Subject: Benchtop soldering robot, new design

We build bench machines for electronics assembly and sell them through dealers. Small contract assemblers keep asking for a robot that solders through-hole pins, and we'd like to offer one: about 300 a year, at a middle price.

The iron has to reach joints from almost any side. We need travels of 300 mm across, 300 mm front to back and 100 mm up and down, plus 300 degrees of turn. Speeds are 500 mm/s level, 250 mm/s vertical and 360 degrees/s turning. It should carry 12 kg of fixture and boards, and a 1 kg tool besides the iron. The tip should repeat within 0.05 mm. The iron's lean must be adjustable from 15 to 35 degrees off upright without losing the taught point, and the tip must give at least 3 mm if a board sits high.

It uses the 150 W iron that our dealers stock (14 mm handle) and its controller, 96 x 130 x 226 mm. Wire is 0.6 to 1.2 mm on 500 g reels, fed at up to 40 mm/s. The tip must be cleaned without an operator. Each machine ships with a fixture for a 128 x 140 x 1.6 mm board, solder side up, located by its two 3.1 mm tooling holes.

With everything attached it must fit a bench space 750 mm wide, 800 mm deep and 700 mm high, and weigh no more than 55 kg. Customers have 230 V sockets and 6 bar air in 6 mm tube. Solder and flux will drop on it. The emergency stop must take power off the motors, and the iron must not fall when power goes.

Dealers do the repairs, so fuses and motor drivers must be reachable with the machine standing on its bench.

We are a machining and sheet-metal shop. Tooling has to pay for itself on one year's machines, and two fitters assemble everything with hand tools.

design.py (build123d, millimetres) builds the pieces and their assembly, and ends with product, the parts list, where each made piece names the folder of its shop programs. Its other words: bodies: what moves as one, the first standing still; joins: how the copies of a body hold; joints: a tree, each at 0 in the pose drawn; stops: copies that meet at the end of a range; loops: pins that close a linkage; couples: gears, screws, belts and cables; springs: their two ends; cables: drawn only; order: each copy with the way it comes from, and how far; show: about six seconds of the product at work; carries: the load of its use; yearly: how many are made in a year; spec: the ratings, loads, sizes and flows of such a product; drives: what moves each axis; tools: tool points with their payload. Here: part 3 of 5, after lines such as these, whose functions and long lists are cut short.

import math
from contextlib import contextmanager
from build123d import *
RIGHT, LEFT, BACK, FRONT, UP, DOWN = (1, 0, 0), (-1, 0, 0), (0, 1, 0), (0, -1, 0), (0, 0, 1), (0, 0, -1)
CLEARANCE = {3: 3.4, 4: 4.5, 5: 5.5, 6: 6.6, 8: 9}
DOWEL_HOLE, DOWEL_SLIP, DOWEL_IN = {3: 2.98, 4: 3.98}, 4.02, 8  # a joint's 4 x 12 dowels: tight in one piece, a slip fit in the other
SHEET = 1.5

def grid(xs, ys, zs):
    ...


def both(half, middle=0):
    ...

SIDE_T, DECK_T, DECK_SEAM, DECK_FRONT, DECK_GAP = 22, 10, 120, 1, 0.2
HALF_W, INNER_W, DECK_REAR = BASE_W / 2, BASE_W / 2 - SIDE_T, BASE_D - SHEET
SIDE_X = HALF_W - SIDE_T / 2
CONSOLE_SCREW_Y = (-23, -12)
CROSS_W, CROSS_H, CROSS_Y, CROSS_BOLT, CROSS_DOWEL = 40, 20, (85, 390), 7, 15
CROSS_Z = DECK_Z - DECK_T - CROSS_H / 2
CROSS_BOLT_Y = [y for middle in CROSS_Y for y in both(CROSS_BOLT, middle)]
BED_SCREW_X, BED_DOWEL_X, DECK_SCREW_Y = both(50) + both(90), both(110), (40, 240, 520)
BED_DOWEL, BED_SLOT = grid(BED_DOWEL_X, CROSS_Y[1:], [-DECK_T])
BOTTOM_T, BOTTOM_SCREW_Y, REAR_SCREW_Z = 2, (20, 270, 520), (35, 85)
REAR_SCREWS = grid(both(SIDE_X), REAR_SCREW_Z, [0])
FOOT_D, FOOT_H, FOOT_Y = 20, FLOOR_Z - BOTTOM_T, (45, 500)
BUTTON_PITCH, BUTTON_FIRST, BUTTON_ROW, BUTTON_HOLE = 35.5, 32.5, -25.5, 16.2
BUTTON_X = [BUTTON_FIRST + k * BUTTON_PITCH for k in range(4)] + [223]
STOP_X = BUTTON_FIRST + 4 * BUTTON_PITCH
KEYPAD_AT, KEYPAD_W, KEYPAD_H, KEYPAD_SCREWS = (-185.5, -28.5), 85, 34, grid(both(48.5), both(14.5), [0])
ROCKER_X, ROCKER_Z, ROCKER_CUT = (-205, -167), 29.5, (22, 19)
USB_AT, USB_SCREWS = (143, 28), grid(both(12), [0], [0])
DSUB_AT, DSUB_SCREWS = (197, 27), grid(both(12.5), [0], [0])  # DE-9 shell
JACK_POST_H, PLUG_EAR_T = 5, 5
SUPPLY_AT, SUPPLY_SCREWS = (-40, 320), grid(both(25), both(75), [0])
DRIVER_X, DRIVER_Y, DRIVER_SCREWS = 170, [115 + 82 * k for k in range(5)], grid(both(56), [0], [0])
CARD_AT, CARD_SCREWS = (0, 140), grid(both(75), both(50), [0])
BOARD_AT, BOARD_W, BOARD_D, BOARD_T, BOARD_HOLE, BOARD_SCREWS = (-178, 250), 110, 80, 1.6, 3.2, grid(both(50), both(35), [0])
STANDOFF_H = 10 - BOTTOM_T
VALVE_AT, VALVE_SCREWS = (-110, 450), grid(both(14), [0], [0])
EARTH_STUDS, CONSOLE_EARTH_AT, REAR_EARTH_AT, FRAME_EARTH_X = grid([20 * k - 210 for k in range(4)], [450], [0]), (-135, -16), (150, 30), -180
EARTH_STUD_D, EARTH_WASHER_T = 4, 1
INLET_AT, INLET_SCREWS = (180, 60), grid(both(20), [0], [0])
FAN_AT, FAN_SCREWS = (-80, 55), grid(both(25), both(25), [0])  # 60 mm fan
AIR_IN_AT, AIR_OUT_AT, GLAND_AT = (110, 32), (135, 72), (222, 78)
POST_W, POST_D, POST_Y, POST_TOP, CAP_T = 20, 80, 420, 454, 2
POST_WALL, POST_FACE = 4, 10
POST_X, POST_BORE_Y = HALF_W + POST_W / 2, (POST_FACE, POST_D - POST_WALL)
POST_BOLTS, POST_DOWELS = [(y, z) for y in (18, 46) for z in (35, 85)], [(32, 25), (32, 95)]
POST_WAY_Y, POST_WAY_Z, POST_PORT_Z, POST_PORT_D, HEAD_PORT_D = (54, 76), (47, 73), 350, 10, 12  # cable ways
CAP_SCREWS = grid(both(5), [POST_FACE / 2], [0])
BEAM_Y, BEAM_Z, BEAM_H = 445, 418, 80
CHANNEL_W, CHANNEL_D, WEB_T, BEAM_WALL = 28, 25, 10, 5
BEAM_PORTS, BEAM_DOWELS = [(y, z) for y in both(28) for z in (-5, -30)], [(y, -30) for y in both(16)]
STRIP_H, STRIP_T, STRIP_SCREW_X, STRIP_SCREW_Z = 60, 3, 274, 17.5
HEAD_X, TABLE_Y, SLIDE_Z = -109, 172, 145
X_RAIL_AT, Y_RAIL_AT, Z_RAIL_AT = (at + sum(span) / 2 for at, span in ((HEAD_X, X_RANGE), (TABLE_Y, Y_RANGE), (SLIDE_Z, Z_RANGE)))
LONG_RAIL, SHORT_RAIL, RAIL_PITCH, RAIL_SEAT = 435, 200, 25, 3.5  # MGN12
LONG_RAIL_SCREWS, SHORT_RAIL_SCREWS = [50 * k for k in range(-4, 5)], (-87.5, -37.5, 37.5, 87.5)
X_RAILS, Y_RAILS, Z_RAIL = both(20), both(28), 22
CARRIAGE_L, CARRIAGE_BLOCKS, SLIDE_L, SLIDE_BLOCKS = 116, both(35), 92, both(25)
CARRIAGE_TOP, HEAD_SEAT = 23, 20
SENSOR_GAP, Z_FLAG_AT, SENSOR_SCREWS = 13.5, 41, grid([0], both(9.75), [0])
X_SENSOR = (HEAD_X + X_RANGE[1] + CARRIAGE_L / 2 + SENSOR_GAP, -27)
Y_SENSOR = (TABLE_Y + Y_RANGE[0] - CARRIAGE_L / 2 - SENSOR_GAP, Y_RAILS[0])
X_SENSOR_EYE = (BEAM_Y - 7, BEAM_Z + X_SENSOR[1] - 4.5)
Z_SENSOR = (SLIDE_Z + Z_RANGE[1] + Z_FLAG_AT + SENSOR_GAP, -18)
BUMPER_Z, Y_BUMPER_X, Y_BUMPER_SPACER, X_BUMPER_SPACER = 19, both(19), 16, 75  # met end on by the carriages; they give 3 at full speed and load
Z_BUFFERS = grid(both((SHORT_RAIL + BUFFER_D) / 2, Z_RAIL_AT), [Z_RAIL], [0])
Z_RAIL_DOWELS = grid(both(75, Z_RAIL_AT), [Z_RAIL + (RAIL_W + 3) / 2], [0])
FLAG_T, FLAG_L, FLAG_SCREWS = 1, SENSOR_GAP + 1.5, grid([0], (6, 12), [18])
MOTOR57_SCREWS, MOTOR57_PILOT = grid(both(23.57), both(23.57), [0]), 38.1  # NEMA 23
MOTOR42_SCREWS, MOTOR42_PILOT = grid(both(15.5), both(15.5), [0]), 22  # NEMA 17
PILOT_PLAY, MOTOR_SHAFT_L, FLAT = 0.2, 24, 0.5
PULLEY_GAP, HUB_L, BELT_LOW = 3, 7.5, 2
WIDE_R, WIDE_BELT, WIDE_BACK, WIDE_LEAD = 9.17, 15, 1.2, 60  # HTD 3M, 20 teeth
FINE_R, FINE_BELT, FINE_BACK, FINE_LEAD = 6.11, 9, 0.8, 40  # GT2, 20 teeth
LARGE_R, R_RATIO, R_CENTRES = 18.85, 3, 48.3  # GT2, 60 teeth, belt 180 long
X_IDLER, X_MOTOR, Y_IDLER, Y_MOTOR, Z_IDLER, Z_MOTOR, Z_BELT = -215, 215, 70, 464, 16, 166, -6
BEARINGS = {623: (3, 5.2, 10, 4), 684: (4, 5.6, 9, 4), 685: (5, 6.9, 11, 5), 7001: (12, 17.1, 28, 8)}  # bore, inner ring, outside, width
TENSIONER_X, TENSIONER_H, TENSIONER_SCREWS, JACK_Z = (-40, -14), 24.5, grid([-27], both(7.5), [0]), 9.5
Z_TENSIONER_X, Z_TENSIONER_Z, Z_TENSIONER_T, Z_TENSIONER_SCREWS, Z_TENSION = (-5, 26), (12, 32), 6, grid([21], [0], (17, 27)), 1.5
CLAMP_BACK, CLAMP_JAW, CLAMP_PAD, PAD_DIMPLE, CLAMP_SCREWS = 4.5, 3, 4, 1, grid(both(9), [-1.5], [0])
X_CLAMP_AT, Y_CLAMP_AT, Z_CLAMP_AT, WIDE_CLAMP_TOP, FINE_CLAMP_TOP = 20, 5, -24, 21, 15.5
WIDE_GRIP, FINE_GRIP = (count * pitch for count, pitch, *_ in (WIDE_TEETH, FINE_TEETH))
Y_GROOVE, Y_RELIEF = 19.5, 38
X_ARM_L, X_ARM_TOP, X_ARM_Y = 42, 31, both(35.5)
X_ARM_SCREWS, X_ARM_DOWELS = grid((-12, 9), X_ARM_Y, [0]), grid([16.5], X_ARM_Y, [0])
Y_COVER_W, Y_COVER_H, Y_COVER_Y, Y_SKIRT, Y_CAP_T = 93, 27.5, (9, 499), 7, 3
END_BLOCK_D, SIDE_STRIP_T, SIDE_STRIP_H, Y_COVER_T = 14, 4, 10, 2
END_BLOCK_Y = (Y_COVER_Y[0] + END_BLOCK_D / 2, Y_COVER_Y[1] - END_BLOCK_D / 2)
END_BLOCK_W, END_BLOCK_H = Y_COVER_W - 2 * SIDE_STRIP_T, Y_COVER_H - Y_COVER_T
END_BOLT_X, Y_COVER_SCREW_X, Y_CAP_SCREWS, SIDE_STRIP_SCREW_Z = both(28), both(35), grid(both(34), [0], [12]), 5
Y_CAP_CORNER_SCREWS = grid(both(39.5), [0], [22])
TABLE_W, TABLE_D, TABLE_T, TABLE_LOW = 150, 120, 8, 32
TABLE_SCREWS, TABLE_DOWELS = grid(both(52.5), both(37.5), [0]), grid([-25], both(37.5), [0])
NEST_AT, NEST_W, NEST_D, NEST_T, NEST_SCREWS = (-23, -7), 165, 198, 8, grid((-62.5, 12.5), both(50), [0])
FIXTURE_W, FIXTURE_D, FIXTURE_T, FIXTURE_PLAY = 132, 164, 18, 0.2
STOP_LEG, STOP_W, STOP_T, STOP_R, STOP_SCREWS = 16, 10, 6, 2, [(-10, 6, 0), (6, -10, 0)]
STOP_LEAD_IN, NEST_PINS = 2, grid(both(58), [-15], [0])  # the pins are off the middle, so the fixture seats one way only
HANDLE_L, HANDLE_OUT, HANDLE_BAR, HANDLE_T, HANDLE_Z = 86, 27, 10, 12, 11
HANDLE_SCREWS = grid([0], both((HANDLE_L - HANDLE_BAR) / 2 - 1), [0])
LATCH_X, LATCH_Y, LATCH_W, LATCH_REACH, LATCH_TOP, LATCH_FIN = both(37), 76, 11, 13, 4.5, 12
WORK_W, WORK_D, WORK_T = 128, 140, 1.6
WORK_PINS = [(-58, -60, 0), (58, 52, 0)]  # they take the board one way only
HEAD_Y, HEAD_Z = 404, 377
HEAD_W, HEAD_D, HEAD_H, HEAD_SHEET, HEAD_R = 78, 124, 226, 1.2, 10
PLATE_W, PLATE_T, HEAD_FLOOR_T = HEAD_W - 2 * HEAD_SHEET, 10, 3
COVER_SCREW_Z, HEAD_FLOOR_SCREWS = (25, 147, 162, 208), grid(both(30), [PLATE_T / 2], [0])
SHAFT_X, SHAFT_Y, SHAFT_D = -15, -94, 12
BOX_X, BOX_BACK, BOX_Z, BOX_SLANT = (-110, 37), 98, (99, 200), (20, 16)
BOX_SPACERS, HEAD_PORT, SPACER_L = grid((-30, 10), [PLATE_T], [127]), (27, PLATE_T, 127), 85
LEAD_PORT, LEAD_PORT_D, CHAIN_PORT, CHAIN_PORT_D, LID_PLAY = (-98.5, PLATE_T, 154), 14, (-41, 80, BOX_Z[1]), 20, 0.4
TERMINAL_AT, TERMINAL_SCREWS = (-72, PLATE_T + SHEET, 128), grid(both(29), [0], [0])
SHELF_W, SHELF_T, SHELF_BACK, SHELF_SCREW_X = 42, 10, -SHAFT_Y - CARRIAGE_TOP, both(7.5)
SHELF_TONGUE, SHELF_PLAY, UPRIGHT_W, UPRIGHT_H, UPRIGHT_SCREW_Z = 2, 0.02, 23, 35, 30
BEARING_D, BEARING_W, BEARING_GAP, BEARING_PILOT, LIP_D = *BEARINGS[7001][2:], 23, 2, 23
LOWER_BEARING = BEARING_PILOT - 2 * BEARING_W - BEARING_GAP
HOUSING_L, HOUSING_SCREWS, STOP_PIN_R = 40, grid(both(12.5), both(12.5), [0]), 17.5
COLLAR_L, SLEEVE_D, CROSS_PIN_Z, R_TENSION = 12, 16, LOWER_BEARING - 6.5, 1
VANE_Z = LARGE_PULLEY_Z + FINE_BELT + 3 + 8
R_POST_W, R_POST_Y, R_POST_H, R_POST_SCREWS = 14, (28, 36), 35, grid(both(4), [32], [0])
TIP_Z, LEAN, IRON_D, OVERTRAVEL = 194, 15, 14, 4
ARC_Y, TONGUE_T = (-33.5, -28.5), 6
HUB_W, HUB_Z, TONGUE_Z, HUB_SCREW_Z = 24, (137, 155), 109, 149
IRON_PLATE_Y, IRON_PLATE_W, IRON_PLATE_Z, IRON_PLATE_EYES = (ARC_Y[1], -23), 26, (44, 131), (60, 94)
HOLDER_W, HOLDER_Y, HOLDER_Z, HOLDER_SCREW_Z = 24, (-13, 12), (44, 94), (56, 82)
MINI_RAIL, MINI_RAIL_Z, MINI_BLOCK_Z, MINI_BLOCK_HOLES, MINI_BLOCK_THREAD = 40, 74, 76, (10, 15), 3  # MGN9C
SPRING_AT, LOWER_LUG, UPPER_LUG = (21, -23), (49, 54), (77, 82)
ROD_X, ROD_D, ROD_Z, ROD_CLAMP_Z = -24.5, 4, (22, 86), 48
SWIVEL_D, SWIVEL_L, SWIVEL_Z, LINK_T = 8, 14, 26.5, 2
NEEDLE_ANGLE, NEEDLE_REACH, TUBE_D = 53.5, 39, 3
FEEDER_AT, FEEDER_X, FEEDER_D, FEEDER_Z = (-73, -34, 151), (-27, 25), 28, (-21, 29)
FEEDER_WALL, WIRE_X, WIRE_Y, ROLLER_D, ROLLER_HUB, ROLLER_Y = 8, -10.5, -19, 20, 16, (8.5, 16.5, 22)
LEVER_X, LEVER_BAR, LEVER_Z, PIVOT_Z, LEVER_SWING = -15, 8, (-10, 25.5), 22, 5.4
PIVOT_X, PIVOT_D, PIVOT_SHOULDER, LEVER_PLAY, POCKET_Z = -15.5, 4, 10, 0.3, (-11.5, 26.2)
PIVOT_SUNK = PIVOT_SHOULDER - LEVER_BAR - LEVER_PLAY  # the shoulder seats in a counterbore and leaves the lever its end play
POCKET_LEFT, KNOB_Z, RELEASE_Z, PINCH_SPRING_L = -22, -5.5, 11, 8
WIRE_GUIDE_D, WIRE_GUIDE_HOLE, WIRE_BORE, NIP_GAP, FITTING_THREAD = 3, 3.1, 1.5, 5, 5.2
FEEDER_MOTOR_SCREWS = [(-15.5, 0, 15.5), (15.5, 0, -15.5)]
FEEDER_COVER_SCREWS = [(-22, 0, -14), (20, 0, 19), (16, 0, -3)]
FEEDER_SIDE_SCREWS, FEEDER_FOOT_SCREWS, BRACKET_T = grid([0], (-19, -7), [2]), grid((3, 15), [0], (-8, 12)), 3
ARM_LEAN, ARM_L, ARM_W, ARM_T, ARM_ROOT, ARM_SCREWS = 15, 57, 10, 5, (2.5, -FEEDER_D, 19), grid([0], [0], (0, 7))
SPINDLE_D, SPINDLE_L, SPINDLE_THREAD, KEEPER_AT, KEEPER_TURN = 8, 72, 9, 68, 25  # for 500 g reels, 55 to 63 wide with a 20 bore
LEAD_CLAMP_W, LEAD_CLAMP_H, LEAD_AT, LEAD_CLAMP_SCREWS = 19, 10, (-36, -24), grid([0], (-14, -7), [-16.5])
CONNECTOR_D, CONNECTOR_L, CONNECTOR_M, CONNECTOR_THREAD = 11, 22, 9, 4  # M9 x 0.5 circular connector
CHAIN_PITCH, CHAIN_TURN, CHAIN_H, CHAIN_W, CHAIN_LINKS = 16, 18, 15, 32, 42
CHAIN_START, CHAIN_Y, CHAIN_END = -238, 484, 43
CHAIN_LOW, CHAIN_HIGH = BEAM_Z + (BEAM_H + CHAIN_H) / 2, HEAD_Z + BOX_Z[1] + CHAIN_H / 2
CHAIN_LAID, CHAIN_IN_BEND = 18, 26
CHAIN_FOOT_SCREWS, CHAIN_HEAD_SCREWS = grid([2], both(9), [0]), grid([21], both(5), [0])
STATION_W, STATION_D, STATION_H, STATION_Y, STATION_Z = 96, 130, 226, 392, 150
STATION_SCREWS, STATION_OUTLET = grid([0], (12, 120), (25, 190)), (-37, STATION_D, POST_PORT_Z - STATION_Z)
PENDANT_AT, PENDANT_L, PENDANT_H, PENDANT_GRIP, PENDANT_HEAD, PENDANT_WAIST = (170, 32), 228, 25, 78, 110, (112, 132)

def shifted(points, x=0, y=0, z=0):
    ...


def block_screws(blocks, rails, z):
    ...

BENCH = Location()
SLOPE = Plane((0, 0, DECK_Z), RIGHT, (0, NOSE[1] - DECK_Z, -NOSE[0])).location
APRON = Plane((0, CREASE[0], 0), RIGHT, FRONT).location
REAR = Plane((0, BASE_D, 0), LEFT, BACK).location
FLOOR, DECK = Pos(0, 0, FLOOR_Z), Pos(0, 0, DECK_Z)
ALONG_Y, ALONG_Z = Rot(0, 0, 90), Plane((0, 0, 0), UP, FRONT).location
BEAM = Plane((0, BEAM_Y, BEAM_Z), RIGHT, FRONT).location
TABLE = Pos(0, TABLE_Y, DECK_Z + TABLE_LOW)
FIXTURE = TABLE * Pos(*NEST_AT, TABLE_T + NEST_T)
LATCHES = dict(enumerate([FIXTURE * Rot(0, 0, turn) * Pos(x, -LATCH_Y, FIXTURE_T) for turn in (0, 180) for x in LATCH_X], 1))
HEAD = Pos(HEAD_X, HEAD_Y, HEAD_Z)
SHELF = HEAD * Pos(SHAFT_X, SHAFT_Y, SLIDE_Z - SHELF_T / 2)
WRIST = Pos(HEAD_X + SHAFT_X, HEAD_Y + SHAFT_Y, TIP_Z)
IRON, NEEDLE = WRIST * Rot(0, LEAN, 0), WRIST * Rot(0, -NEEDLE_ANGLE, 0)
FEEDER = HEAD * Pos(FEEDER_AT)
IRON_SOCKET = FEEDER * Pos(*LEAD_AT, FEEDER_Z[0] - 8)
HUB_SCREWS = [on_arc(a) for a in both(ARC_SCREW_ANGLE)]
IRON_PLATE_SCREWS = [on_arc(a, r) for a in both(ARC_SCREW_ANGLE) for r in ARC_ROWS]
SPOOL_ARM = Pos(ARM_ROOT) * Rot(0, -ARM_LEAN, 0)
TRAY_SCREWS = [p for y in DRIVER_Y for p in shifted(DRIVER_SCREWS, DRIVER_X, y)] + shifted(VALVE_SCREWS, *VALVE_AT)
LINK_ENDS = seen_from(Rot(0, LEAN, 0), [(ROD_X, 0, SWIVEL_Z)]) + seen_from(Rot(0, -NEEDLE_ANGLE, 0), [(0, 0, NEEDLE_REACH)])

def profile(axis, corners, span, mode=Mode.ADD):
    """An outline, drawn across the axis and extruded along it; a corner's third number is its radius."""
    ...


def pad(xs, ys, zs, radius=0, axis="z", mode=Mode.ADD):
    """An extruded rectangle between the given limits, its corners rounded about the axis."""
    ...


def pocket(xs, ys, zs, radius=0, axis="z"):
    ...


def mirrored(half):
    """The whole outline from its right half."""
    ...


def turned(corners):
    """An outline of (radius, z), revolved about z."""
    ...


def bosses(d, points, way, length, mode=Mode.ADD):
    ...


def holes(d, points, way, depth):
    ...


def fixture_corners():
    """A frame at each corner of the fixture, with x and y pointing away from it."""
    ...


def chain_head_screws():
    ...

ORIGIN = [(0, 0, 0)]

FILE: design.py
def make_mains_inlet():
    with BuildPart() as part:
        pad(both(24), both(18), (0, 3), 4)
        pad(both(13.7), both(15.7), (-35, 0), 2)
        pocket(both(12), (-4, 12), (-12, 3), 2)
        for x, y in ((-7, 2), (0, 6), (7, 2)):
            pad(both(1, x), both(2, y), (-12, -1))
        holes(CLEARANCE[3], INLET_SCREWS, UP, 3)
    return part.part


def make_push_button():
    with BuildPart() as part:
        turned([(0, -26), (6, -26), (6, -16), (8, -16), (8, 0), (9.2, 0), (9.2, 0.6), (7.6, 2), (6.2, 2), (6.2, 0.8), (5.4, 0.8), (5.4, 1.8), (0, 2)])
    return part.part


def make_stop_switch():
    with BuildPart() as part:
        turned([(0, -30), (7, -30), (7, -16), (8, -16), (8, 0), (9.5, 0), (9.5, 2.5), (5, 2.5), (5, 5.5), (0, 5.5)])
    return part.part


def make_stop_mushroom():
    with BuildPart() as part:
        bosses(24, [(0, 0, 5.5)], UP, 8)
        fillet(part.edges().filter_by(GeomType.CIRCLE).sort_by(Axis.Z)[-1], 5)
    return part.part


def make_rocker_frame():
    w, h = (size / 2 - 0.1 for size in ROCKER_CUT)
    with BuildPart() as part:
        pad(both(12.5), both(10.5), (0, 2), 1)
        pad(both(w), both(h), (-18, 0), 0.6)
        for side in (-1, 1):
            profile("y", [(side * w, -SHEET), (side * (w + 0.5), -SHEET), (side * w, -7)], both(3))
            pocket((side * (w - 2), side * (w - 1)), both(4), (-14, 0))
        pocket(both(8), both(6.5), (0, 2))
    return part.part


def make_rocker():
    with BuildPart() as part:
        profile("y", [(-8, 0), (8, 0), (8, 5.5, 0.5), (0, 3.2), (-8, 2.6)], both(6.5))
    return part.part


def make_keypad():
    with BuildPart() as part:
        pad(both(52), both(18.5), (-10, -SHEET), 2)
        pad(both(KEYPAD_W / 2), both(KEYPAD_H / 2), (-SHEET, 0.4), 1)
        holes(3, shifted(KEYPAD_SCREWS, z=-SHEET), DOWN, 6)
    return part.part


def make_keys(xs, ys, w, h):
    """Keys on their common mat."""
    with BuildPart() as part:
        pad((xs[0] - w / 2, xs[-1] + w / 2), (ys[0] - h / 2, ys[-1] + h / 2), (0, 0.2), 1.5)
        with BuildSketch():
            with Locations(grid(xs, ys, [0])):
                RectangleRounded(w, h, 1.5)
        extrude(amount=1)
    return part.part


def make_display(w, h):
    with BuildPart() as part:
        pad(both(w / 2), both(h / 2), (0, 0.6), 1)
    return part.part


def make_panel_socket(w, h, screws):
    with BuildPart() as part:
        pad(both(16), both(6), (-12, -SHEET), 2)
        pad(both(w / 2), both(h / 2), (-SHEET, 0), 0.6)
        pocket(both(w / 2 - 1), both(h / 2 - 1), (-8, 0))
        pad(both(w / 2 - 1.8), (0, 1.8), (-8, -0.5))
        holes(3, shifted(screws, z=-SHEET), DOWN, 7)
    return part.part


def make_dsub_plug():
    ear = JACK_POST_H + PLUG_EAR_T
    with BuildPart() as part:
        profile("y", mirrored([(9, 0), (9, JACK_POST_H), (15.5, JACK_POST_H), (15.5, ear), (9, ear), (9, 30, 4), (4.5, 36), (4, 44)]), both(6.5))
        chamfer(part.faces().filter_by(Axis.Y).edges(), 0.8)
        holes(3.2, DSUB_SCREWS, UP, ear)
    return part.part


def make_connector(plug):
    """Either half of the iron's connector, from its mating face; the plug's ring nut screws on to the socket."""
    r = CONNECTOR_D / 2
    with BuildPart() as part:
        turned([(0, 0), (r, 0), (r, CONNECTOR_L - 4), (3, CONNECTOR_L), (0, CONNECTOR_L)])
        if plug:
            holes(CONNECTOR_M, ORIGIN, UP, CONNECTOR_THREAD + 1)
        else:
            bosses(CONNECTOR_M, ORIGIN, DOWN, CONNECTOR_THREAD)
    return part.part


def make_jack_screw():
    with BuildPart() as part:
        turned([(0, -PLUG_EAR_T - 3), (1.5, -PLUG_EAR_T - 3), (1.5, 0), (2.5, 0), (2.5, 16), (3, 17), (3, 28), (0, 28)])
    return part.part


def make_pendant():
    grip, head = PENDANT_GRIP / 2, PENDANT_HEAD / 2
    with BuildPart() as part:
        profile("z", mirrored([(grip, 0, 9), (grip, PENDANT_WAIST[0], 14), (head, PENDANT_WAIST[1], 14), (head, PENDANT_L, 12)]), (0, PENDANT_H))
        fillet(part.faces().filter_by(Axis.Z).edges(), 4)
        pocket(both(45), (140, 216), (PENDANT_H - 1.5, PENDANT_H), 2)
        pocket(both(32), (10, 128), (PENDANT_H - 0.6, PENDANT_H), 2)
        holes(3, shifted(DSUB_SCREWS, z=PENDANT_H / 2), BACK, 8)
    return part.part


def make_heater_station():
    wall = -BRACKET_T
    with BuildPart() as part:
        pad((wall - STATION_W, wall), (0, STATION_D), (0, STATION_H), 3, "y")
        pocket((wall - STATION_W + 2, wall - 2), (0, 1), (2, STATION_H - 2), 2, "y")
        bosses(10, STATION_SCREWS, LEFT, BRACKET_T)
        bosses(12, grid(both(38, wall - STATION_W / 2), (10, STATION_D - 10), [0]), DOWN, 4)
        bosses(CONNECTOR_M, [STATION_OUTLET], BACK, CONNECTOR_THREAD)
        holes(4, STATION_SCREWS, LEFT, 9)
        holes(5, grid([-66], [1], (60, 93)), BACK, 2)
    return part.part


def make_work_board():
    """The customer's board, solder side up."""
    with BuildPart() as part:
        pad(both(WORK_W / 2), both(WORK_D / 2), (0, WORK_T), 1)
        holes(3.1, WORK_PINS, UP, WORK_T)
        bosses(1.6, grid([12 * k - 48 for k in range(9)], (-50, -10, 30), [WORK_T]), UP, 1.2)
        for x, y, _ in grid((-40, -22, 26, 44), (-32, 12, 48), [0]):
            pad(both(4, x), both(5, y), (WORK_T, WORK_T + 1.5))
    return part.part


# ---- Assembly: each copy's place, its body, and its step in the order
PLACES, BODIES, JOINS, GROUPS, STEPS = {}, {"frame": []}, [], [], [[]]
FLIP = Rot(180, 0, 0)
TO_FRONT = Rot(90, 0, 0)


def spot(frame, point=(0, 0, 0)):
    return [round(v, 3) for v in (frame * Pos(point)).position]


def heading(frame, way):
    return [round(v, 6) for v in (frame * Pos(way)).position - frame.position]


def place(piece, at, body="frame"):
    PLACES.setdefault(piece, []).append(at)
    BODIES.setdefault(body, []).append(f"{piece}-{len(PLACES[piece])}")
    return BODIES[body][-1]


def put(names, frame, side, travel=60):
    STEPS[-1].append({"put": names, "from": heading(frame, side), "travel": travel})
    return names


def fit(piece, at, side=UP, body="frame", travel=60, **joins):
    """One copy, which comes from its own given side; joins such as press="Plate-1"."""
    name = put([place(piece, at, body)], at, side, travel)[0]
    JOINS.extend([name, other, how] for how, other in joins.items())
    return name


def screws(kind, m, length, frame, points, way, body="frame"):
    """Screws whose heads bear at the points and whose shanks point the given way; in metal on the drives, table and head they get thread locker."""
    out = -Vector(way)
    return put([place(f"{kind} screw M{m}x{length}", frame * Plane(p, z_dir=out).location, body) for p in points], frame, out, length + 30)


def clinch_nuts(sheet, frame, points, side, body="frame"):
    JOINS.extend([name, sheet, "press"] for name in put([place("Clinch nut", frame * Plane(p, z_dir=side).location, body) for p in points], frame, side, 10))


def dowels(host, frame, points, side, body="frame"):
    """A joint's dowels, pressed into the face that looks to the given side."""
    JOINS.extend([name, host, "press"] for name in put([place("Dowel 4x12", frame * Plane(p, z_dir=side).location * Pos(0, 0, -DOWEL_IN), body) for p in points], frame, side, 15))


@contextmanager
def group(name, frame, side, travel):
    STEPS.append([])
    yield
    GROUPS.append({"group": name, "steps": STEPS.pop()})
    put(["@" + name], frame, side, travel)


def guide(rail, frame, middle, across, screw_x, blocks, fixed, body, run_on):
    """A rail, and its blocks, which are run on over the end at run_on."""
    fit(rail, frame * Pos(middle, across), UP, fixed)
    screws("Cap", 3, 8, frame, shifted(grid(screw_x, [across], [RAIL_SEAT]), middle), DOWN, fixed)
    for x in sorted(blocks, key=lambda x: -abs(run_on - x)):
        STEPS[-1].append({"put": [place("Guide block", frame * Pos(x, across), body)], "path": [heading(frame, (run_on - x, 0, 0)), heading(frame, (0, 0, 60))]})


def bumper(at, spacer=0):
    if spacer:
        fit(f"Bumper spacer {spacer}", at, travel=15)
    fit("Bumper", at * Pos(0, 0, spacer), travel=15)


def home_sensor(at, body):
    fit("Home sensor", at, UP, body)
    screws("Button", 3, 8, at, shifted(SENSOR_SCREWS, z=3), DOWN, body)


def home_flag(at, body):
    fit("Home flag", at, RIGHT, body, 20)
    screws("Button", 3, 6, at, shifted(FLAG_SCREWS, FLAG_T), LEFT, body)


def motor(axis, stator, rotor, pulley, shaft, at, body, gap=PULLEY_GAP):
    with group(axis + " motor", at, DOWN, 40):
        put([place(stator, at, body), place(rotor, at, axis + " rotor")], at, DOWN)
        fit(pulley, at * Pos(0, 0, gap), UP, axis + " rotor")
        screws("Set", 4, 5, at, [(shaft / 2 - FLAT + 5, 0, gap + 4)], LEFT, axis + " rotor")


def bearing(size, at, side, inner_body, outer_body, travel=60):
    return put([place(f"Inner ring {size}", at, inner_body), place(f"Outer ring {size}", at, outer_body)], at, side, travel)


def belt_and_clamp(axis, frame, idler_x, clamp_x, fixed, moving, pad_piece, r, width, grip, set_screw):
    # The belt's ends are joined in the clamp on the bench, and the loop is laid over its wheels before the tensioner is screwed down; it is drawn endless
    STEPS[-1].append({"put": [place(axis + " belt", frame * Pos(idler_x, 0, BELT_LOW), fixed)], "in_place": "wound"})
    at = frame * Pos(clamp_x, 0)
    with group(axis + " belt clamp", at, UP, 60):
        fit(axis + " belt clamp", at, UP, moving)
        fit(pad_piece, at * Pos(0, r, BELT_LOW), DOWN, moving)
        screws("Set", 3, set_screw, at, grid(both(grip / 2), [r - CLAMP_PAD + PAD_DIMPLE - set_screw], [BELT_LOW + width / 2]), BACK, moving)


def long_drive(axis, frame, idler_x, motor_x, clamp_x, body, lead_turn, motor_screw):
    """The belt drive that X and Y share."""
    at = frame * Pos(motor_x, 0, -WEB_T) * Rot(0, 0, lead_turn)
    motor(axis, "Axis motor", "Axis rotor", "Axis pulley", 8, at, "frame")
    screws("Cap", 4, motor_screw, at, shifted(MOTOR57_SCREWS, z=-5), UP)
    at = frame * Pos(idler_x, 0)
    with group(axis + " idler", at, UP, 60):
        roller = fit("Idler", at * Pos(0, 0, BELT_LOW - 1.5), UP, axis + " idler")
        rings = [bearing(685, at * Pos(0, 0, JACK_Z + z), UP, "frame", axis + " idler") for z in (-5, 0)]
        pin = fit("Idler pin", at * Pos(0, 0, Y_GROOVE) * FLIP, DOWN)
        fit("Tensioner", at, press=pin)
        JOINS.extend([ring, host, "press"] for pair in rings for ring, host in zip(pair, (pin, roller)))
    belt_and_clamp(axis, frame, idler_x, clamp_x, "frame", body, "Belt pad", WIDE_R, WIDE_BELT, WIDE_GRIP, 10)
    screws("Cap", 4, 25, at, shifted(TENSIONER_SCREWS, z=17), DOWN)


def doweled_side(side, piece):
    """A flank comes from the shop with its post's dowels pressed in."""
    with group(piece.lower(), BENCH, RIGHT, 60):
        dowels(fit(piece, Pos(side * SIDE_X, 0)), BENCH, [(side * HALF_W, POST_Y + y, z) for y, z in POST_DOWELS], (side, 0, 0))


def build_base():
    doweled_side(-1, "Left side")
    for y in CROSS_Y:
        with group(f"cross member at {y}", BENCH, RIGHT, 60):
            bar = fit("Cross member", Pos(0, y, CROSS_Z))
            for side in (-1, 1):
                dowels(bar, BENCH, grid([side * INNER_W], both(CROSS_DOWEL, y), [CROSS_Z]), (side, 0, 0))
            if y == CROSS_Y[1]:
                dowels(bar, DECK, [BED_DOWEL, BED_SLOT], UP)
    doweled_side(1, "Right side")
    for side in (-1, 1):
        screws("Cap", 6, 25, BENCH, grid([side * (HALF_W - 7)], CROSS_BOLT_Y, [CROSS_Z]), (-side, 0, 0))
    fit("Y bed", DECK)
    screws("Cap", 4, 25, DECK, grid(BED_SCREW_X, CROSS_Y, [-DECK_T - CROSS_H]), UP)


def close_deck():
    for side, panel in ((-1, "Left deck"), (1, "Right deck")):
        fit(panel, DECK, travel=20)
        screws("Button", 4, 30, DECK, grid([side * HALF_W], DECK_SCREW_Y, [-DECK_T / 2]), (-side, 0, 0))

def build_y_axis():
    bed, top = DECK * ALONG_Y, CARRIAGE_TOP + 1
    for across in Y_RAILS:
        guide("Long rail", bed, Y_RAIL_AT, across, LONG_RAIL_SCREWS, [TABLE_Y + x for x in CARRIAGE_BLOCKS], "frame", "table", 20)
    home_sensor(bed * Pos(Y_SENSOR), "frame")
    long_drive("Y", bed, Y_IDLER, Y_MOTOR, TABLE_Y + Y_CLAMP_AT, "table", 180, 12)
    at = bed * Pos(TABLE_Y, 0)
    with group("Y carriage", at, UP, 60):
        fit("Y carriage", at, UP, "table")
        home_flag(at * Pos(-CARRIAGE_L / 2, Y_SENSOR[1]) * Rot(0, 0, 180), "table")
    screws("Cap", 3, 10, at, block_screws(CARRIAGE_BLOCKS, Y_RAILS, HEAD_SEAT), DOWN, "table")
    screws("Flat", 3, 8, at, shifted(CLAMP_SCREWS, Y_CLAMP_AT, 0, top), DOWN, "table")
    for y, turn, spacer in zip(END_BLOCK_Y, (0, 180), (Y_BUMPER_SPACER, 0)):
        end = DECK * Pos(0, y) * Rot(0, 0, turn)
        with group(f"end block at {y:g}", end, UP, 60):
            fit("Y end block", end)
            for p in grid(Y_BUMPER_X, [END_BLOCK_D / 2], [BUMPER_Z]):
                bumper(end * Plane(p, z_dir=BACK).location, spacer)
        screws("Cap", 4, 25, end, grid(END_BOLT_X, [0], [END_BLOCK_H - 9]), DOWN)
        if not turn:
            screws("Cap", 4, 20, end, [(0, END_BLOCK_D / 2 - POST_WALL, JACK_Z)], BACK)
        fit("Y end cap", end * Pos(0, -END_BLOCK_D / 2), FRONT)
        screws("Button", 4, 10, end, shifted(Y_CAP_SCREWS, y=-END_BLOCK_D / 2 - Y_CAP_T), BACK)
        screws("Button", 3, 8, end, shifted(Y_CAP_CORNER_SCREWS, y=-END_BLOCK_D / 2 - Y_CAP_T), BACK)
    for side in (-1, 1):
        fit("Y side strip", DECK * Pos(side * (Y_COVER_W - SIDE_STRIP_T) / 2, 0), (side, 0, 0))
        screws("Button", 3, 10, DECK, grid([side * Y_COVER_W / 2], END_BLOCK_Y, [SIDE_STRIP_SCREW_Z]), (-side, 0, 0))
    fit("Y cover", DECK)
    screws("Button", 3, 6, DECK, grid(Y_COVER_SCREW_X, END_BLOCK_Y, [Y_COVER_H]), DOWN)
    with group("table", TABLE, UP, 60):
        table = fit("Table", TABLE, UP, "table")
        for p in shifted(TABLE_DOWELS, z=1):
            fit("Dowel 4x12", TABLE * Pos(p), UP, "table", press=table)
    screws("Cap", 4, 10, TABLE, shifted(TABLE_SCREWS, z=TABLE_T - 4.5), DOWN, "table")


def build_fixture():
    nest = fit("Nest plate", TABLE * Pos(0, 0, TABLE_T), UP, "table")
    screws("Flat", 4, 16, TABLE, shifted(NEST_SCREWS, z=TABLE_T + NEST_T), DOWN, "table")
    for corner in fixture_corners():
        fit("Corner stop", FIXTURE * corner, UP, "table")
        screws("Flat", 3, 12, FIXTURE * corner, shifted(STOP_SCREWS, z=STOP_T), DOWN, "table")
    for pin, p in zip(("Round pin", "Diamond pin"), NEST_PINS):
        fit(pin, FIXTURE * Pos(p), UP, "table", glue=nest)
    with group("fixture", BENCH, UP, 60):
        fixture = fit("Fixture", FIXTURE, UP, "table", rests=nest)
        for p in NEST_PINS:
            fit("Fixture bush", FIXTURE * Pos(p), DOWN, "table", press=fixture)
        for p in shifted(WORK_PINS, z=FIXTURE_T - 9):
            fit("Dowel 3x12", FIXTURE * Pos(p), UP, "table", glue=fixture)
        fit("Work board", FIXTURE * Pos(0, 0, FIXTURE_T), UP, "table", rests=fixture)
        for turn in (0, 180):
            at = FIXTURE * Rot(0, 0, turn) * Pos(FIXTURE_W / 2, 0, HANDLE_Z)
            fit("Fixture handle", at, RIGHT, "table")
            screws("Cap", 4, 25, at, shifted(HANDLE_SCREWS, HANDLE_OUT - 10), LEFT, "table")
        for k, at in LATCHES.items():
            fit("Thread insert", at, UP, "table")
            fit("Board latch", at, UP, f"latch {k}")
            fit("Latch spring", at * Pos(0, 0, LATCH_TOP), UP, "table")
            fit("Latch screw", at, UP, "table")


def erect_post(side, piece):
    outward = (side, 0, 0)
    with group(piece.lower(), BENCH, outward, 120):
        upright = fit(piece, Pos(side * POST_X, POST_Y))
        fit("Post grommet", Pos(side * POST_X, POST_Y + POST_D, POST_PORT_Z) * Rot(-90, 0, 0), snap=upright)
        if side > 0:
            fit("Post grommet", Pos(HALF_W, *X_SENSOR_EYE) * Rot(0, -90, 0), snap=upright)
    screws("Cap", 6, 16, BENCH, [(side * (HALF_W + POST_WALL), POST_Y + y, z) for y, z in POST_BOLTS], (-side, 0, 0))


def build_bridge():
    erect_post(-1, "Left post")
    with group("beam", BENCH, RIGHT, 60):
        beam = fit("Beam", BEAM)
        for side in (-1, 1):
            dowels(beam, BEAM, [(side * HALF_W, y, z) for y, z in BEAM_DOWELS], (side, 0, 0))
    erect_post(1, "Right post")
    for side, cap in ((-1, "Short post cap"), (1, "Post cap")):
        screws("Cap", 6, 16, BEAM, [(side * (HALF_W + POST_WALL), y, z) for y, z in BEAM_PORTS], (-side, 0, 0))
        at = Pos(side * POST_X, POST_Y, POST_TOP)
        fit(cap, at)
        screws("Button", 3, 8, at, shifted(CAP_SCREWS, z=CAP_T), DOWN)
    channel = BEAM * Pos(0, 0, -CHANNEL_D)
    long_drive("X", channel, X_IDLER, X_MOTOR, HEAD_X + X_CLAMP_AT, "head", -90, 10)
    screws("Cap", 4, 16, channel, [(-HALF_W - POST_WALL, 0, JACK_Z)], RIGHT)
    for across in X_RAILS:
        guide("Long rail", BEAM, X_RAIL_AT, across, LONG_RAIL_SCREWS, [HEAD_X + x for x in CARRIAGE_BLOCKS], "frame", "head", 205)
    home_sensor(BEAM * Pos(X_SENSOR), "frame")
    for side, spacer in ((-1, 0), (1, X_BUMPER_SPACER)):
        bumper(BEAM * Plane((side * HALF_W, 0, BUMPER_Z), z_dir=(-side, 0, 0)).location, spacer)
    at = BEAM * Pos(HEAD_X, 0)
    with group("X carriage", at, UP, 60):
        dowels(fit("X carriage", at, UP, "head"), at, shifted(X_ARM_DOWELS, z=X_ARM_TOP), UP, "head")
        home_flag(at * Pos(CARRIAGE_L / 2, X_SENSOR[1]), "head")
    screws("Cap", 3, 10, at, block_screws(CARRIAGE_BLOCKS, X_RAILS, HEAD_SEAT), DOWN, "head")
    screws("Cap", 3, 12, at, shifted(CLAMP_SCREWS, X_CLAMP_AT, 0, HEAD_SEAT), DOWN, "head")
    at = BEAM * Pos(0, 0, BEAM_Y - POST_Y)
    fit("Beam cover", at)
    screws("Button", 3, 10, at, grid(both(STRIP_SCREW_X), both(STRIP_SCREW_Z), [STRIP_T]), DOWN)


def build_z_axis():
    face = HEAD * ALONG_Z
    with group("head plate", HEAD, FRONT, 60):
        plate = fit("Head plate", HEAD, FRONT, "head")
        for p in shifted(Z_RAIL_DOWELS, z=-PLATE_T):
            fit("Dowel 3x12", face * Pos(p), UP, "head", press=plate)
    screws("Cap", 4, 16, HEAD, [(x, 4.5, BEAM_Z - HEAD_Z + y) for x, y, _ in X_ARM_SCREWS], BACK, "head")
    with group("rear box", HEAD, BACK, 100):
        box = fit("Rear box", HEAD, BACK, "head")
        clinch_nuts(box, HEAD, shifted(TERMINAL_SCREWS, TERMINAL_AT[0], PLATE_T, TERMINAL_AT[2]), FRONT, "head")
        clinch_nuts(box, HEAD, shifted(chain_head_screws(), z=-SHEET), DOWN, "head")
        fit("Lead grommet", HEAD * Pos(LEAD_PORT) * TO_FRONT, UP, "head", snap=box)
        fit("Chain grommet", HEAD * Pos(CHAIN_PORT), UP, "head", snap=box)
    fit("Head grommet", HEAD * Pos(HEAD_PORT) * Pos(0, SHEET) * Rot(-90, 0, 0), UP, "head", snap=plate)
    put([place("Lid spacer", HEAD * Pos(p) * Rot(-90, 0, 0), "head") for p in shifted(BOX_SPACERS, y=SHEET)], HEAD, BACK, 100)
    at = HEAD * Pos(TERMINAL_AT) * Rot(-90, 0, 0)
    fit("Terminal strip", at, UP, "head", 100)
    screws("Button", 3, 6, at, shifted(TERMINAL_SCREWS, z=3), DOWN, "head")
    guide("Short rail", face, Z_RAIL_AT, Z_RAIL, SHORT_RAIL_SCREWS, [SLIDE_Z + x for x in SLIDE_BLOCKS], "head", "slide", 245)
    put([place("Buffer", face * Pos(p), "head") for p in Z_BUFFERS], face, UP)
    home_sensor(face * Pos(Z_SENSOR), "head")
    drive = face * Pos(0, Z_BELT)
    at = drive * Pos(Z_MOTOR, 0, -PLATE_T - SHEET)
    motor("Z", "Z motor", "Z rotor", "Z pulley", 8, at, "head", PULLEY_GAP + SHEET)
    screws("Cap", 4, 16, at, shifted(MOTOR57_SCREWS, z=-5), UP, "head")
    at = drive * Pos(Z_IDLER, 0)
    with group("Z idler", at, UP, 60):
        roller = fit("Z idler", at * Pos(0, 0, BELT_LOW - 1.5), UP, "Z idler")
        rings = [bearing(684, at * Pos(0, 0, BELT_LOW + FINE_BELT / 2 + z), UP, "head", "Z idler") for z in (-4, 0)]
        pin = fit("Z idler pin", at, DOWN, "head")
        fit("Z tensioner", HEAD, BACK, "head", press=pin)
        JOINS.extend([ring, host, "press"] for pair in rings for ring, host in zip(pair, (pin, roller)))
    belt_and_clamp("Z", drive, Z_IDLER, SLIDE_Z + Z_CLAMP_AT, "head", "slide", "Z belt pad", FINE_R, FINE_BELT, FINE_GRIP, 6)
    screws("Cap", 3, 10, HEAD, Z_TENSIONER_SCREWS, BACK, "head")
    screws("Cap", 3, 20, HEAD, [(0, Z_TENSIONER_T / 2, 0)], UP, "head")
    at = face * Pos(SLIDE_Z, 0)
    with group("Z slide", at, UP, 60):
        fit("Z slide", at, UP, "slide")
        fit("R shelf", SHELF, FRONT, "slide")
        screws("Cap", 4, 12, SHELF, grid(SHELF_SCREW_X, [SHELF_BACK + 5], (SHELF_T / 2, UPRIGHT_SCREW_Z)), FRONT, "slide")  # the upright's two are tightened first
        home_flag(at * Pos(Z_FLAG_AT, Z_SENSOR[1]), "slide")
    screws("Cap", 3, 10, at, block_screws(SLIDE_BLOCKS, [Z_RAIL], HEAD_SEAT), DOWN, "slide")
    screws("Cap", 3, 10, at, shifted(CLAMP_SCREWS, Z_CLAMP_AT, Z_BELT, HEAD_SEAT), DOWN, "slide")


def build_r_axis():
    with group("R spindle", SHELF, DOWN, 60):
        housing = fit("R housing", SHELF, UP, "slide")
        fit("Dowel 3x12", SHELF * Pos(0, STOP_PIN_R, -HOUSING_L - 6), DOWN, "slide", press=housing)
        rings = [bearing(7001, SHELF * Pos(0, 0, LOWER_BEARING), UP, "wrist", "slide")]
        fit("Outer spacer", SHELF * Pos(0, 0, LOWER_BEARING + BEARING_W), UP, "slide")
        fit("Inner spacer", SHELF * Pos(0, 0, LOWER_BEARING + BEARING_W), UP, "wrist")
        rings.append(bearing(7001, SHELF * Pos(0, 0, BEARING_PILOT - BEARING_W), UP, "wrist", "slide"))
        shaft = fit("R shaft", SHELF, DOWN, "wrist", 100)
        JOINS.extend([outer, housing, "press"] for _, outer in rings)  # back to back on spacers of one length: the shaft's nut sets the pair's preload
        collar = fit("Stop collar", SHELF * Pos(0, 0, LOWER_BEARING - COLLAR_L), DOWN, "wrist", 160)
        JOINS.append([fit("Dowel 4x28", SHELF * Pos(0, SLEEVE_D / 2, CROSS_PIN_Z) * TO_FRONT, UP, "wrist", press=shaft), collar, "press"])
    screws("Cap", 3, 12, SHELF, shifted(HOUSING_SCREWS, z=SHELF_T - 3.5), DOWN, "slide")
    at = SHELF * Pos(0, R_CENTRES)
    motor("R", "Small motor", "Small rotor", "R pulley", 5, at, "slide")
    screws("Cap", 3, 10, at, shifted(MOTOR42_SCREWS, z=SHELF_T - 3.5), DOWN, "slide")
    fit("Pulley spacer", SHELF * Pos(0, 0, BEARING_PILOT), UP, "wrist")
    STEPS[-1].append({"put": [place("R belt", SHELF * ALONG_Y * Pos(0, 0, SHELF_T + BELT_LOW), "slide")], "in_place": "wound"})
    fit("Large pulley", SHELF * Pos(0, 0, VANE_Z) * FLIP, DOWN, "wrist")  # it slides down into the slack belt, which the small pulley's flanges guide
    fit("R vane", SHELF * Pos(0, 0, VANE_Z), UP, "wrist")
    fit("Shaft nut", SHELF * Pos(0, 0, VANE_Z + FLAG_T), UP, "wrist")
    screws("Set", 4, 6, SHELF, [(SHAFT_D / 2 - 2 * FLAT + 6, 0, VANE_Z - 4)], LEFT, "wrist")
    with group("R sensor", SHELF, UP, 80):
        fit("R sensor post", SHELF * Pos(0, 0, SHELF_T), UP, "slide")
        home_sensor(SHELF * Pos(0, R_POST_Y[0], VANE_Z + FLAG_T / 2) * TO_FRONT, "slide")
    screws("Cap", 3, 40, SHELF, shifted(R_POST_SCREWS, z=SHELF_T + R_POST_H), DOWN, "slide")
    fit("Head floor", HEAD, DOWN, "head")
    screws("Button", 3, 8, HEAD, shifted(HEAD_FLOOR_SCREWS, z=-HEAD_FLOOR_T), UP, "head")
    with group("head cover", HEAD, FRONT, 140):
        fit("Head cap", HEAD * Pos(0, 0, HEAD_H), UP, "head", weld=fit("Head cover", HEAD, UP, "head"))
    for side in (-1, 1):
        screws("Button", 3, 6, HEAD, grid([side * HEAD_W / 2], [PLATE_T / 2], COVER_SCREW_Z), (-side, 0, 0), "head")


def build_feeder():
    axle, lever_y = FEEDER * TO_FRONT, -FEEDER_WALL - LEVER_BAR / 2 - 0.1
    with group("feeder", FEEDER, LEFT, 120):
        put([place("Small motor", axle * Rot(0, 0, 180), "head"), place("Small rotor", axle, "feed rotor")], axle, DOWN)
        fit("Feed roller", axle, UP, "feed rotor")
        screws("Set", 4, 5, axle, [(2.5 - FLAT + 5, 0, sum(ROLLER_Y[:2]) / 2)], LEFT, "feed rotor")
        body = fit("Feeder body", FEEDER, FRONT, "head")
        screws("Cap", 3, 8, FEEDER, shifted(FEEDER_MOTOR_SCREWS, y=-4.5), BACK, "head")
        at = FEEDER * Pos(LEVER_X, WIRE_Y + 2) * TO_FRONT
        with group("pinch lever", FEEDER, FRONT, 60):  # pressed up in the shop
            lever = fit("Pinch lever", FEEDER * Pos(LEVER_X, lever_y), FRONT, "pinch lever")
            with group("pinch roller", at, UP, 40):
                pin = fit("Pinch pin", at * Pos(0, 0, BEARINGS[623][3]), UP, "pinch lever", press=lever)
                JOINS.append([bearing(623, at, DOWN, "pinch lever", "pinch roller")[0], pin, "press"])
        fit("Pivot screw", FEEDER * Pos(PIVOT_X, PIVOT_SUNK - FEEDER_WALL, PIVOT_Z) * TO_FRONT, UP, "head")
        fit("High knob", FEEDER * Pos(LEVER_X - LEVER_BAR / 2, lever_y, RELEASE_Z) * Rot(0, -90, 0), UP, "pinch lever")
        at = FEEDER * Pos(POCKET_LEFT, -FEEDER_WALL - LEVER_BAR / 2, KNOB_Z) * Rot(0, 90, 0)
        fit("Pinch spring", at, DOWN, "head")
        fit("Pressure knob", at * Pos(0, 0, -10) * FLIP, UP, "head")
        fit("Inlet guide", FEEDER * Pos(WIRE_X, WIRE_Y, NIP_GAP), UP, "head", glue=body)
        fit("Outlet guide", FEEDER * Pos(WIRE_X, WIRE_Y, -NIP_GAP) * FLIP, UP, "head")
        fit("Push fitting", FEEDER * Pos(WIRE_X, WIRE_Y, FEEDER_Z[0]) * FLIP, UP, "head")
        arm = FEEDER * SPOOL_ARM
        spindle = arm * Pos(0, ARM_T, ARM_L) * Rot(-90, 0, -KEEPER_TURN)
        fit("Spool arm", arm, FRONT, "head")
        screws("Flat", 3, 10, arm, ARM_SCREWS, BACK, "head")
        fit("Spool spindle", spindle, UP, "head")
        screws("Cap", 4, 12, arm, [(0, 0, ARM_L)], BACK, "head")
        fit("High knob", spindle * Pos(0, -SPINDLE_D / 2, KEEPER_AT) * TO_FRONT, UP, "head")
        fit("Feeder cover", FEEDER * Pos(0, -FEEDER_D), FRONT, "head")
        screws("Button", 3, 6, FEEDER, shifted(FEEDER_COVER_SCREWS, y=-FEEDER_D - SHEET), BACK, "head")
        fit("Lead clamp", FEEDER, LEFT, "head")
        screws("Cap", 3, 20, FEEDER, shifted(LEAD_CLAMP_SCREWS, FEEDER_X[0] - LEAD_CLAMP_W + 4), RIGHT, "head")
        fit("Iron socket", IRON_SOCKET, DOWN, "head")
        fit("Lead clamp screw", FEEDER * Pos(LEAD_AT[0] - CONNECTOR_D / 2 - 16, LEAD_AT[1], FEEDER_Z[0] + 3) * Rot(0, -90, 0), UP, "head")
        fit("Feeder bracket", FEEDER, RIGHT, "head")
        screws("Button", 4, 10, FEEDER, shifted(FEEDER_SIDE_SCREWS, FEEDER_X[1] + BRACKET_T), LEFT, "head")
    screws("Cap", 3, 5, HEAD, shifted(FEEDER_FOOT_SCREWS, FEEDER_AT[0], PLATE_T + SHEET, FEEDER_AT[2]), FRONT, "head")
    fit("Rear box lid", HEAD, BACK, "head", 100)
    screws("Button", 4, 8, HEAD, shifted(BOX_SPACERS, y=BOX_BACK - PLATE_T), FRONT, "head")


def build_iron():
    rail = IRON * Pos(0, HOLDER_Y[0]) * ALONG_Z
    with group("iron", BENCH, DOWN, 22):
        fit("Iron holder", IRON, UP, "iron")
        fit("Mini rail", rail * Pos(MINI_RAIL_Z, 0), UP, "iron")
        screws("Cap", 3, 8, rail, grid(both(10, MINI_RAIL_Z), [0], [3]), DOWN, "iron")
        fit("Mini block", rail * Pos(MINI_BLOCK_Z, 0), RIGHT, "wrist")
        fit("Iron plate", IRON, FRONT, "wrist")
        screws("Flat", 3, 8, IRON, grid(both(MINI_BLOCK_HOLES[1] / 2), [IRON_PLATE_Y[0]], both(MINI_BLOCK_HOLES[0] / 2, MINI_BLOCK_Z)), BACK, "wrist")
        fit("Iron spring", IRON * Pos(*SPRING_AT, LOWER_LUG[1]), RIGHT, "wrist")
        screws("Cap", 3, 35, IRON, [(*SPRING_AT, UPPER_LUG[1])], DOWN, "iron")
        fit("Stop nut", IRON * Pos(*SPRING_AT, LOWER_LUG[0]) * FLIP, UP, "iron", 20)
        fit("Angle arc", WRIST, FRONT, "wrist")
        screws("Cap", 3, 10, IRON, shifted(IRON_PLATE_SCREWS, y=IRON_PLATE_Y[1]), FRONT, "wrist")
        put([place(piece, IRON, "iron") for piece in ("Iron handle", "Iron sleeve", "Iron tip")], IRON, UP, 140)
        screws("Set", 4, 5, IRON, grid([0], [IRON_D / 2 + 5], HOLDER_SCREW_Z), FRONT, "iron")
        fit("Needle rod", IRON * Pos(ROD_X, 0, ROD_Z[0]), UP, "iron")
        screws("Cap", 3, 8, IRON, [(ROD_X - ROD_D / 2 - 8, 0, ROD_CLAMP_Z)], RIGHT, "iron")
        fit("Swivel", IRON * Pos(ROD_X, 0, SWIVEL_Z) * TO_FRONT, FRONT, "iron")
        upper, lower = map(Vector, LINK_ENDS)
        fit("Needle link", WRIST * Plane((upper + lower) / 2, lower - upper, FRONT).location * Pos(0, 0, SWIVEL_L / 2), UP, "iron")
        fit("Swivel", NEEDLE * Pos(0, 0, NEEDLE_REACH) * TO_FRONT, DOWN, "iron")
        screws("Cap", 3, 6, WRIST, shifted(LINK_ENDS, y=-SWIVEL_L / 2 - LINK_T), BACK, "iron")
        put([place(piece, NEEDLE, "iron") for piece in ("Needle", "Needle nut")], NEEDLE, UP)
        screws("Set", 3, 5, WRIST, shifted(LINK_ENDS, y=SWIVEL_L / 2), FRONT, "iron")
        fit("Shaft hub", WRIST, FRONT, "wrist")
        fit("Arc nut", WRIST * Pos(0, ARC_Y[1]), BACK, "wrist")
        screws("Button", 4, 16, WRIST, shifted(HUB_SCREWS, y=ARC_Y[0] - TONGUE_T), BACK, "wrist")
    for side, length in ((-1, 16), (1, 8)):
        screws("Cap", 4, length, WRIST, [(side * (SHAFT_D / 2 - FLAT + length), 0, HUB_SCREW_Z)], (-side, 0, 0), "wrist")
    fit("Iron plug", IRON_SOCKET * FLIP, UP, "head", 20)


def chain_lie(x=0):
    """Each link's heading and hinge when the head stands x to the right of its drawn place: flat on the beam, round the bend, straight to the head."""
    start, sweep_angle = 20 + x / (2 * CHAIN_PITCH), 175
    for _ in range(200):
        headings = [min(max((k - start) * CHAIN_TURN, 0), sweep_angle) for k in range(CHAIN_LINKS - 1)] + [180]
        hinges = [(CHAIN_START, CHAIN_LOW)]
        for a in map(math.radians, headings[:-1]):
            hinges.append((hinges[-1][0] + CHAIN_PITCH * math.cos(a), hinges[-1][1] + CHAIN_PITCH * math.sin(a)))
        start += (HEAD_X + x + CHAIN_END - hinges[-1][0]) / 40
        sweep_angle -= (CHAIN_HIGH - hinges[-1][1]) / 5
    return headings, hinges


def chain_body(k):
    return "frame" if k < CHAIN_LAID else "head" if k == CHAIN_LINKS - 1 else f"chain link {k}"


CHAIN = [Pos(x, CHAIN_Y, z) * Rot(0, -a, 0) for a, (x, z) in zip(*chain_lie())]


def build_chain():
    fit("Chain foot", CHAIN[0], BACK)
    screws("Button", 3, 6, CHAIN[0], shifted(CHAIN_FOOT_SCREWS, z=-5.5), DOWN)
    for k in range(1, CHAIN_LINKS):  # the chain comes snapped together; it is laid link by link here
        STEPS[-1].append({"put": [place("Chain link" if k < CHAIN_LINKS - 1 else "Chain head", CHAIN[k], chain_body(k))], "in_place": "opened"})
    screws("Button", 3, 6, CHAIN[-1], shifted(CHAIN_HEAD_SCREWS, z=5.5), UP, "head")


def earth_stud(panel, at, sheet):
    """Clinched into the bare sheet, and masked from any paint; the ring lugs under the nut, two at most, are left off"""
    fit("Earth stud", at * Pos(0, 0, -sheet), DOWN, press=panel)
    fit("Earth washer", at, travel=20)
    fit("Earth nut", at * Pos(0, 0, EARTH_WASHER_T), travel=20)


def build_electrics():
    bond = Pos(FRAME_EARTH_X, CROSS_Y[1], CROSS_Z - CROSS_H / 2) * FLIP
    fit("Earth washer", bond)
    screws("Button", 4, 8, bond, [(0, 0, EARTH_WASHER_T)], DOWN)
    with group("console", BENCH, FRONT, 80):
        console = fit("Console", BENCH)
        earth_stud(console, FLOOR * Pos(CONSOLE_EARTH_AT), SHEET)
        for x in BUTTON_X + [STOP_X]:
            at = SLOPE * Pos(x, BUTTON_ROW)
            put([place(piece, at) for piece in (["Stop switch", "Stop mushroom"] if x == STOP_X else ["Push button"])], at, UP)
            fit("Panel nut", at * Pos(0, 0, -SHEET) * FLIP, travel=32)
        at = SLOPE * Pos(KEYPAD_AT)
        keypad, *membranes = put([place("Keypad", at)] + [place(piece, at * Pos(x, y, 0.4)) for piece, x, y in (("Keypad display", -25, 6.5), ("Program keys", -25, -8.5), ("Jog keys", 10, 0), ("Feed keys", 33, -3))], at, DOWN, 40)
        JOINS.extend([name, keypad, "glue"] for name in membranes)
        screws("Button", 3, 6, at, KEYPAD_SCREWS, DOWN)
        for x, rocker in zip(ROCKER_X, ("Mains rocker", "Heater rocker")):
            at = APRON * Pos(x, ROCKER_Z)
            JOINS.append([put([place("Rocker frame", at), place(rocker, at)], at, UP)[0], console, "snap"])
        fit("USB socket", APRON * Pos(USB_AT), DOWN)
        screws("Button", 3, 6, APRON * Pos(USB_AT), USB_SCREWS, DOWN)
        fit("Pendant socket", APRON * Pos(DSUB_AT), DOWN)
        dsub_plug(APRON * Pos(DSUB_AT))
    screws("Button", 4, 10, FLOOR, grid(both(SIDE_X), CONSOLE_SCREW_Y, [-SHEET]), UP)
    with group("rear panel", BENCH, BACK, 80):
        panel = fit("Rear panel", REAR)
        clinch_nuts(panel, REAR, shifted(INLET_SCREWS, *INLET_AT, -SHEET), DOWN)
        earth_stud(panel, REAR * Pos(*REAR_EARTH_AT, -SHEET) * FLIP, SHEET)
        fit("Mains inlet", REAR * Pos(INLET_AT))
        screws("Button", 3, 6, REAR * Pos(INLET_AT), shifted(INLET_SCREWS, z=3), DOWN)
        fit("Fan", REAR * Pos(*FAN_AT, -SHEET), DOWN)
        screws("Button", 4, 25, REAR * Pos(FAN_AT), FAN_SCREWS, DOWN)
        put([place("Fan nut", REAR * Pos(p) * FLIP) for p in shifted(FAN_SCREWS, *FAN_AT, -SHEET - 20)], REAR, DOWN)
        for piece, at in (("Air inlet", AIR_IN_AT), ("Gland", AIR_OUT_AT), ("Gland", GLAND_AT)):
            fit(piece, REAR * Pos(at))
            fit("Gland nut", REAR * Pos(*at, -SHEET) * FLIP)
    screws("Button", 4, 10, REAR, REAR_SCREWS, DOWN)
    with group("bottom", BENCH, DOWN, 80):
        plate = fit("Bottom plate", FLOOR)
        clinch_nuts(plate, FLOOR, shifted(TRAY_SCREWS, z=-BOTTOM_T), DOWN)
        JOINS.extend([name, plate, "press"] for name in put([place("Standoff", FLOOR * Pos(p)) for p in shifted(CARD_SCREWS, *CARD_AT, -BOTTOM_T) + shifted(BOARD_SCREWS, *BOARD_AT, -BOTTOM_T)], BENCH, DOWN))
        for p in EARTH_STUDS:
            earth_stud(plate, FLOOR * Pos(p), BOTTOM_T)
        for piece, at, points in (("Motion card", CARD_AT, CARD_SCREWS), ("Interface board", BOARD_AT, BOARD_SCREWS)):
            fit(piece, FLOOR * Pos(*at, STANDOFF_H))
            screws("Button", 3, 6, FLOOR, shifted(points, *at, STANDOFF_H + BOARD_T), DOWN)
        fit("Power supply", FLOOR * Pos(SUPPLY_AT))
        screws("Button", 4, 6, FLOOR, shifted(SUPPLY_SCREWS, *SUPPLY_AT, -BOTTOM_T), UP)
        put([place("Stepper driver", FLOOR * Pos(DRIVER_X, y)) for y in DRIVER_Y], BENCH, UP)
        fit("Air valve", FLOOR * Pos(VALVE_AT))
        screws("Button", 3, 8, FLOOR, shifted(TRAY_SCREWS, z=3), DOWN)
    screws("Button", 4, 10, FLOOR, grid(both(SIDE_X), BOTTOM_SCREW_Y, [-BOTTOM_T]), UP)
    put([place("Foot", FLOOR * Pos(p) * FLIP) for p in grid(both(SIDE_X), FOOT_Y, [-BOTTOM_T])], BENCH, DOWN)


def dsub_plug(at):
    """The jack posts hold the socket to its panel, and take the plug's thumb screws."""
    put([place("Jack post", at * Pos(p)) for p in DSUB_SCREWS], at, UP)
    fit("Pendant plug", at)
    put([place("Jack screw", at * Pos(p)) for p in shifted(DSUB_SCREWS, z=JACK_POST_H + PLUG_EAR_T)], at, UP)
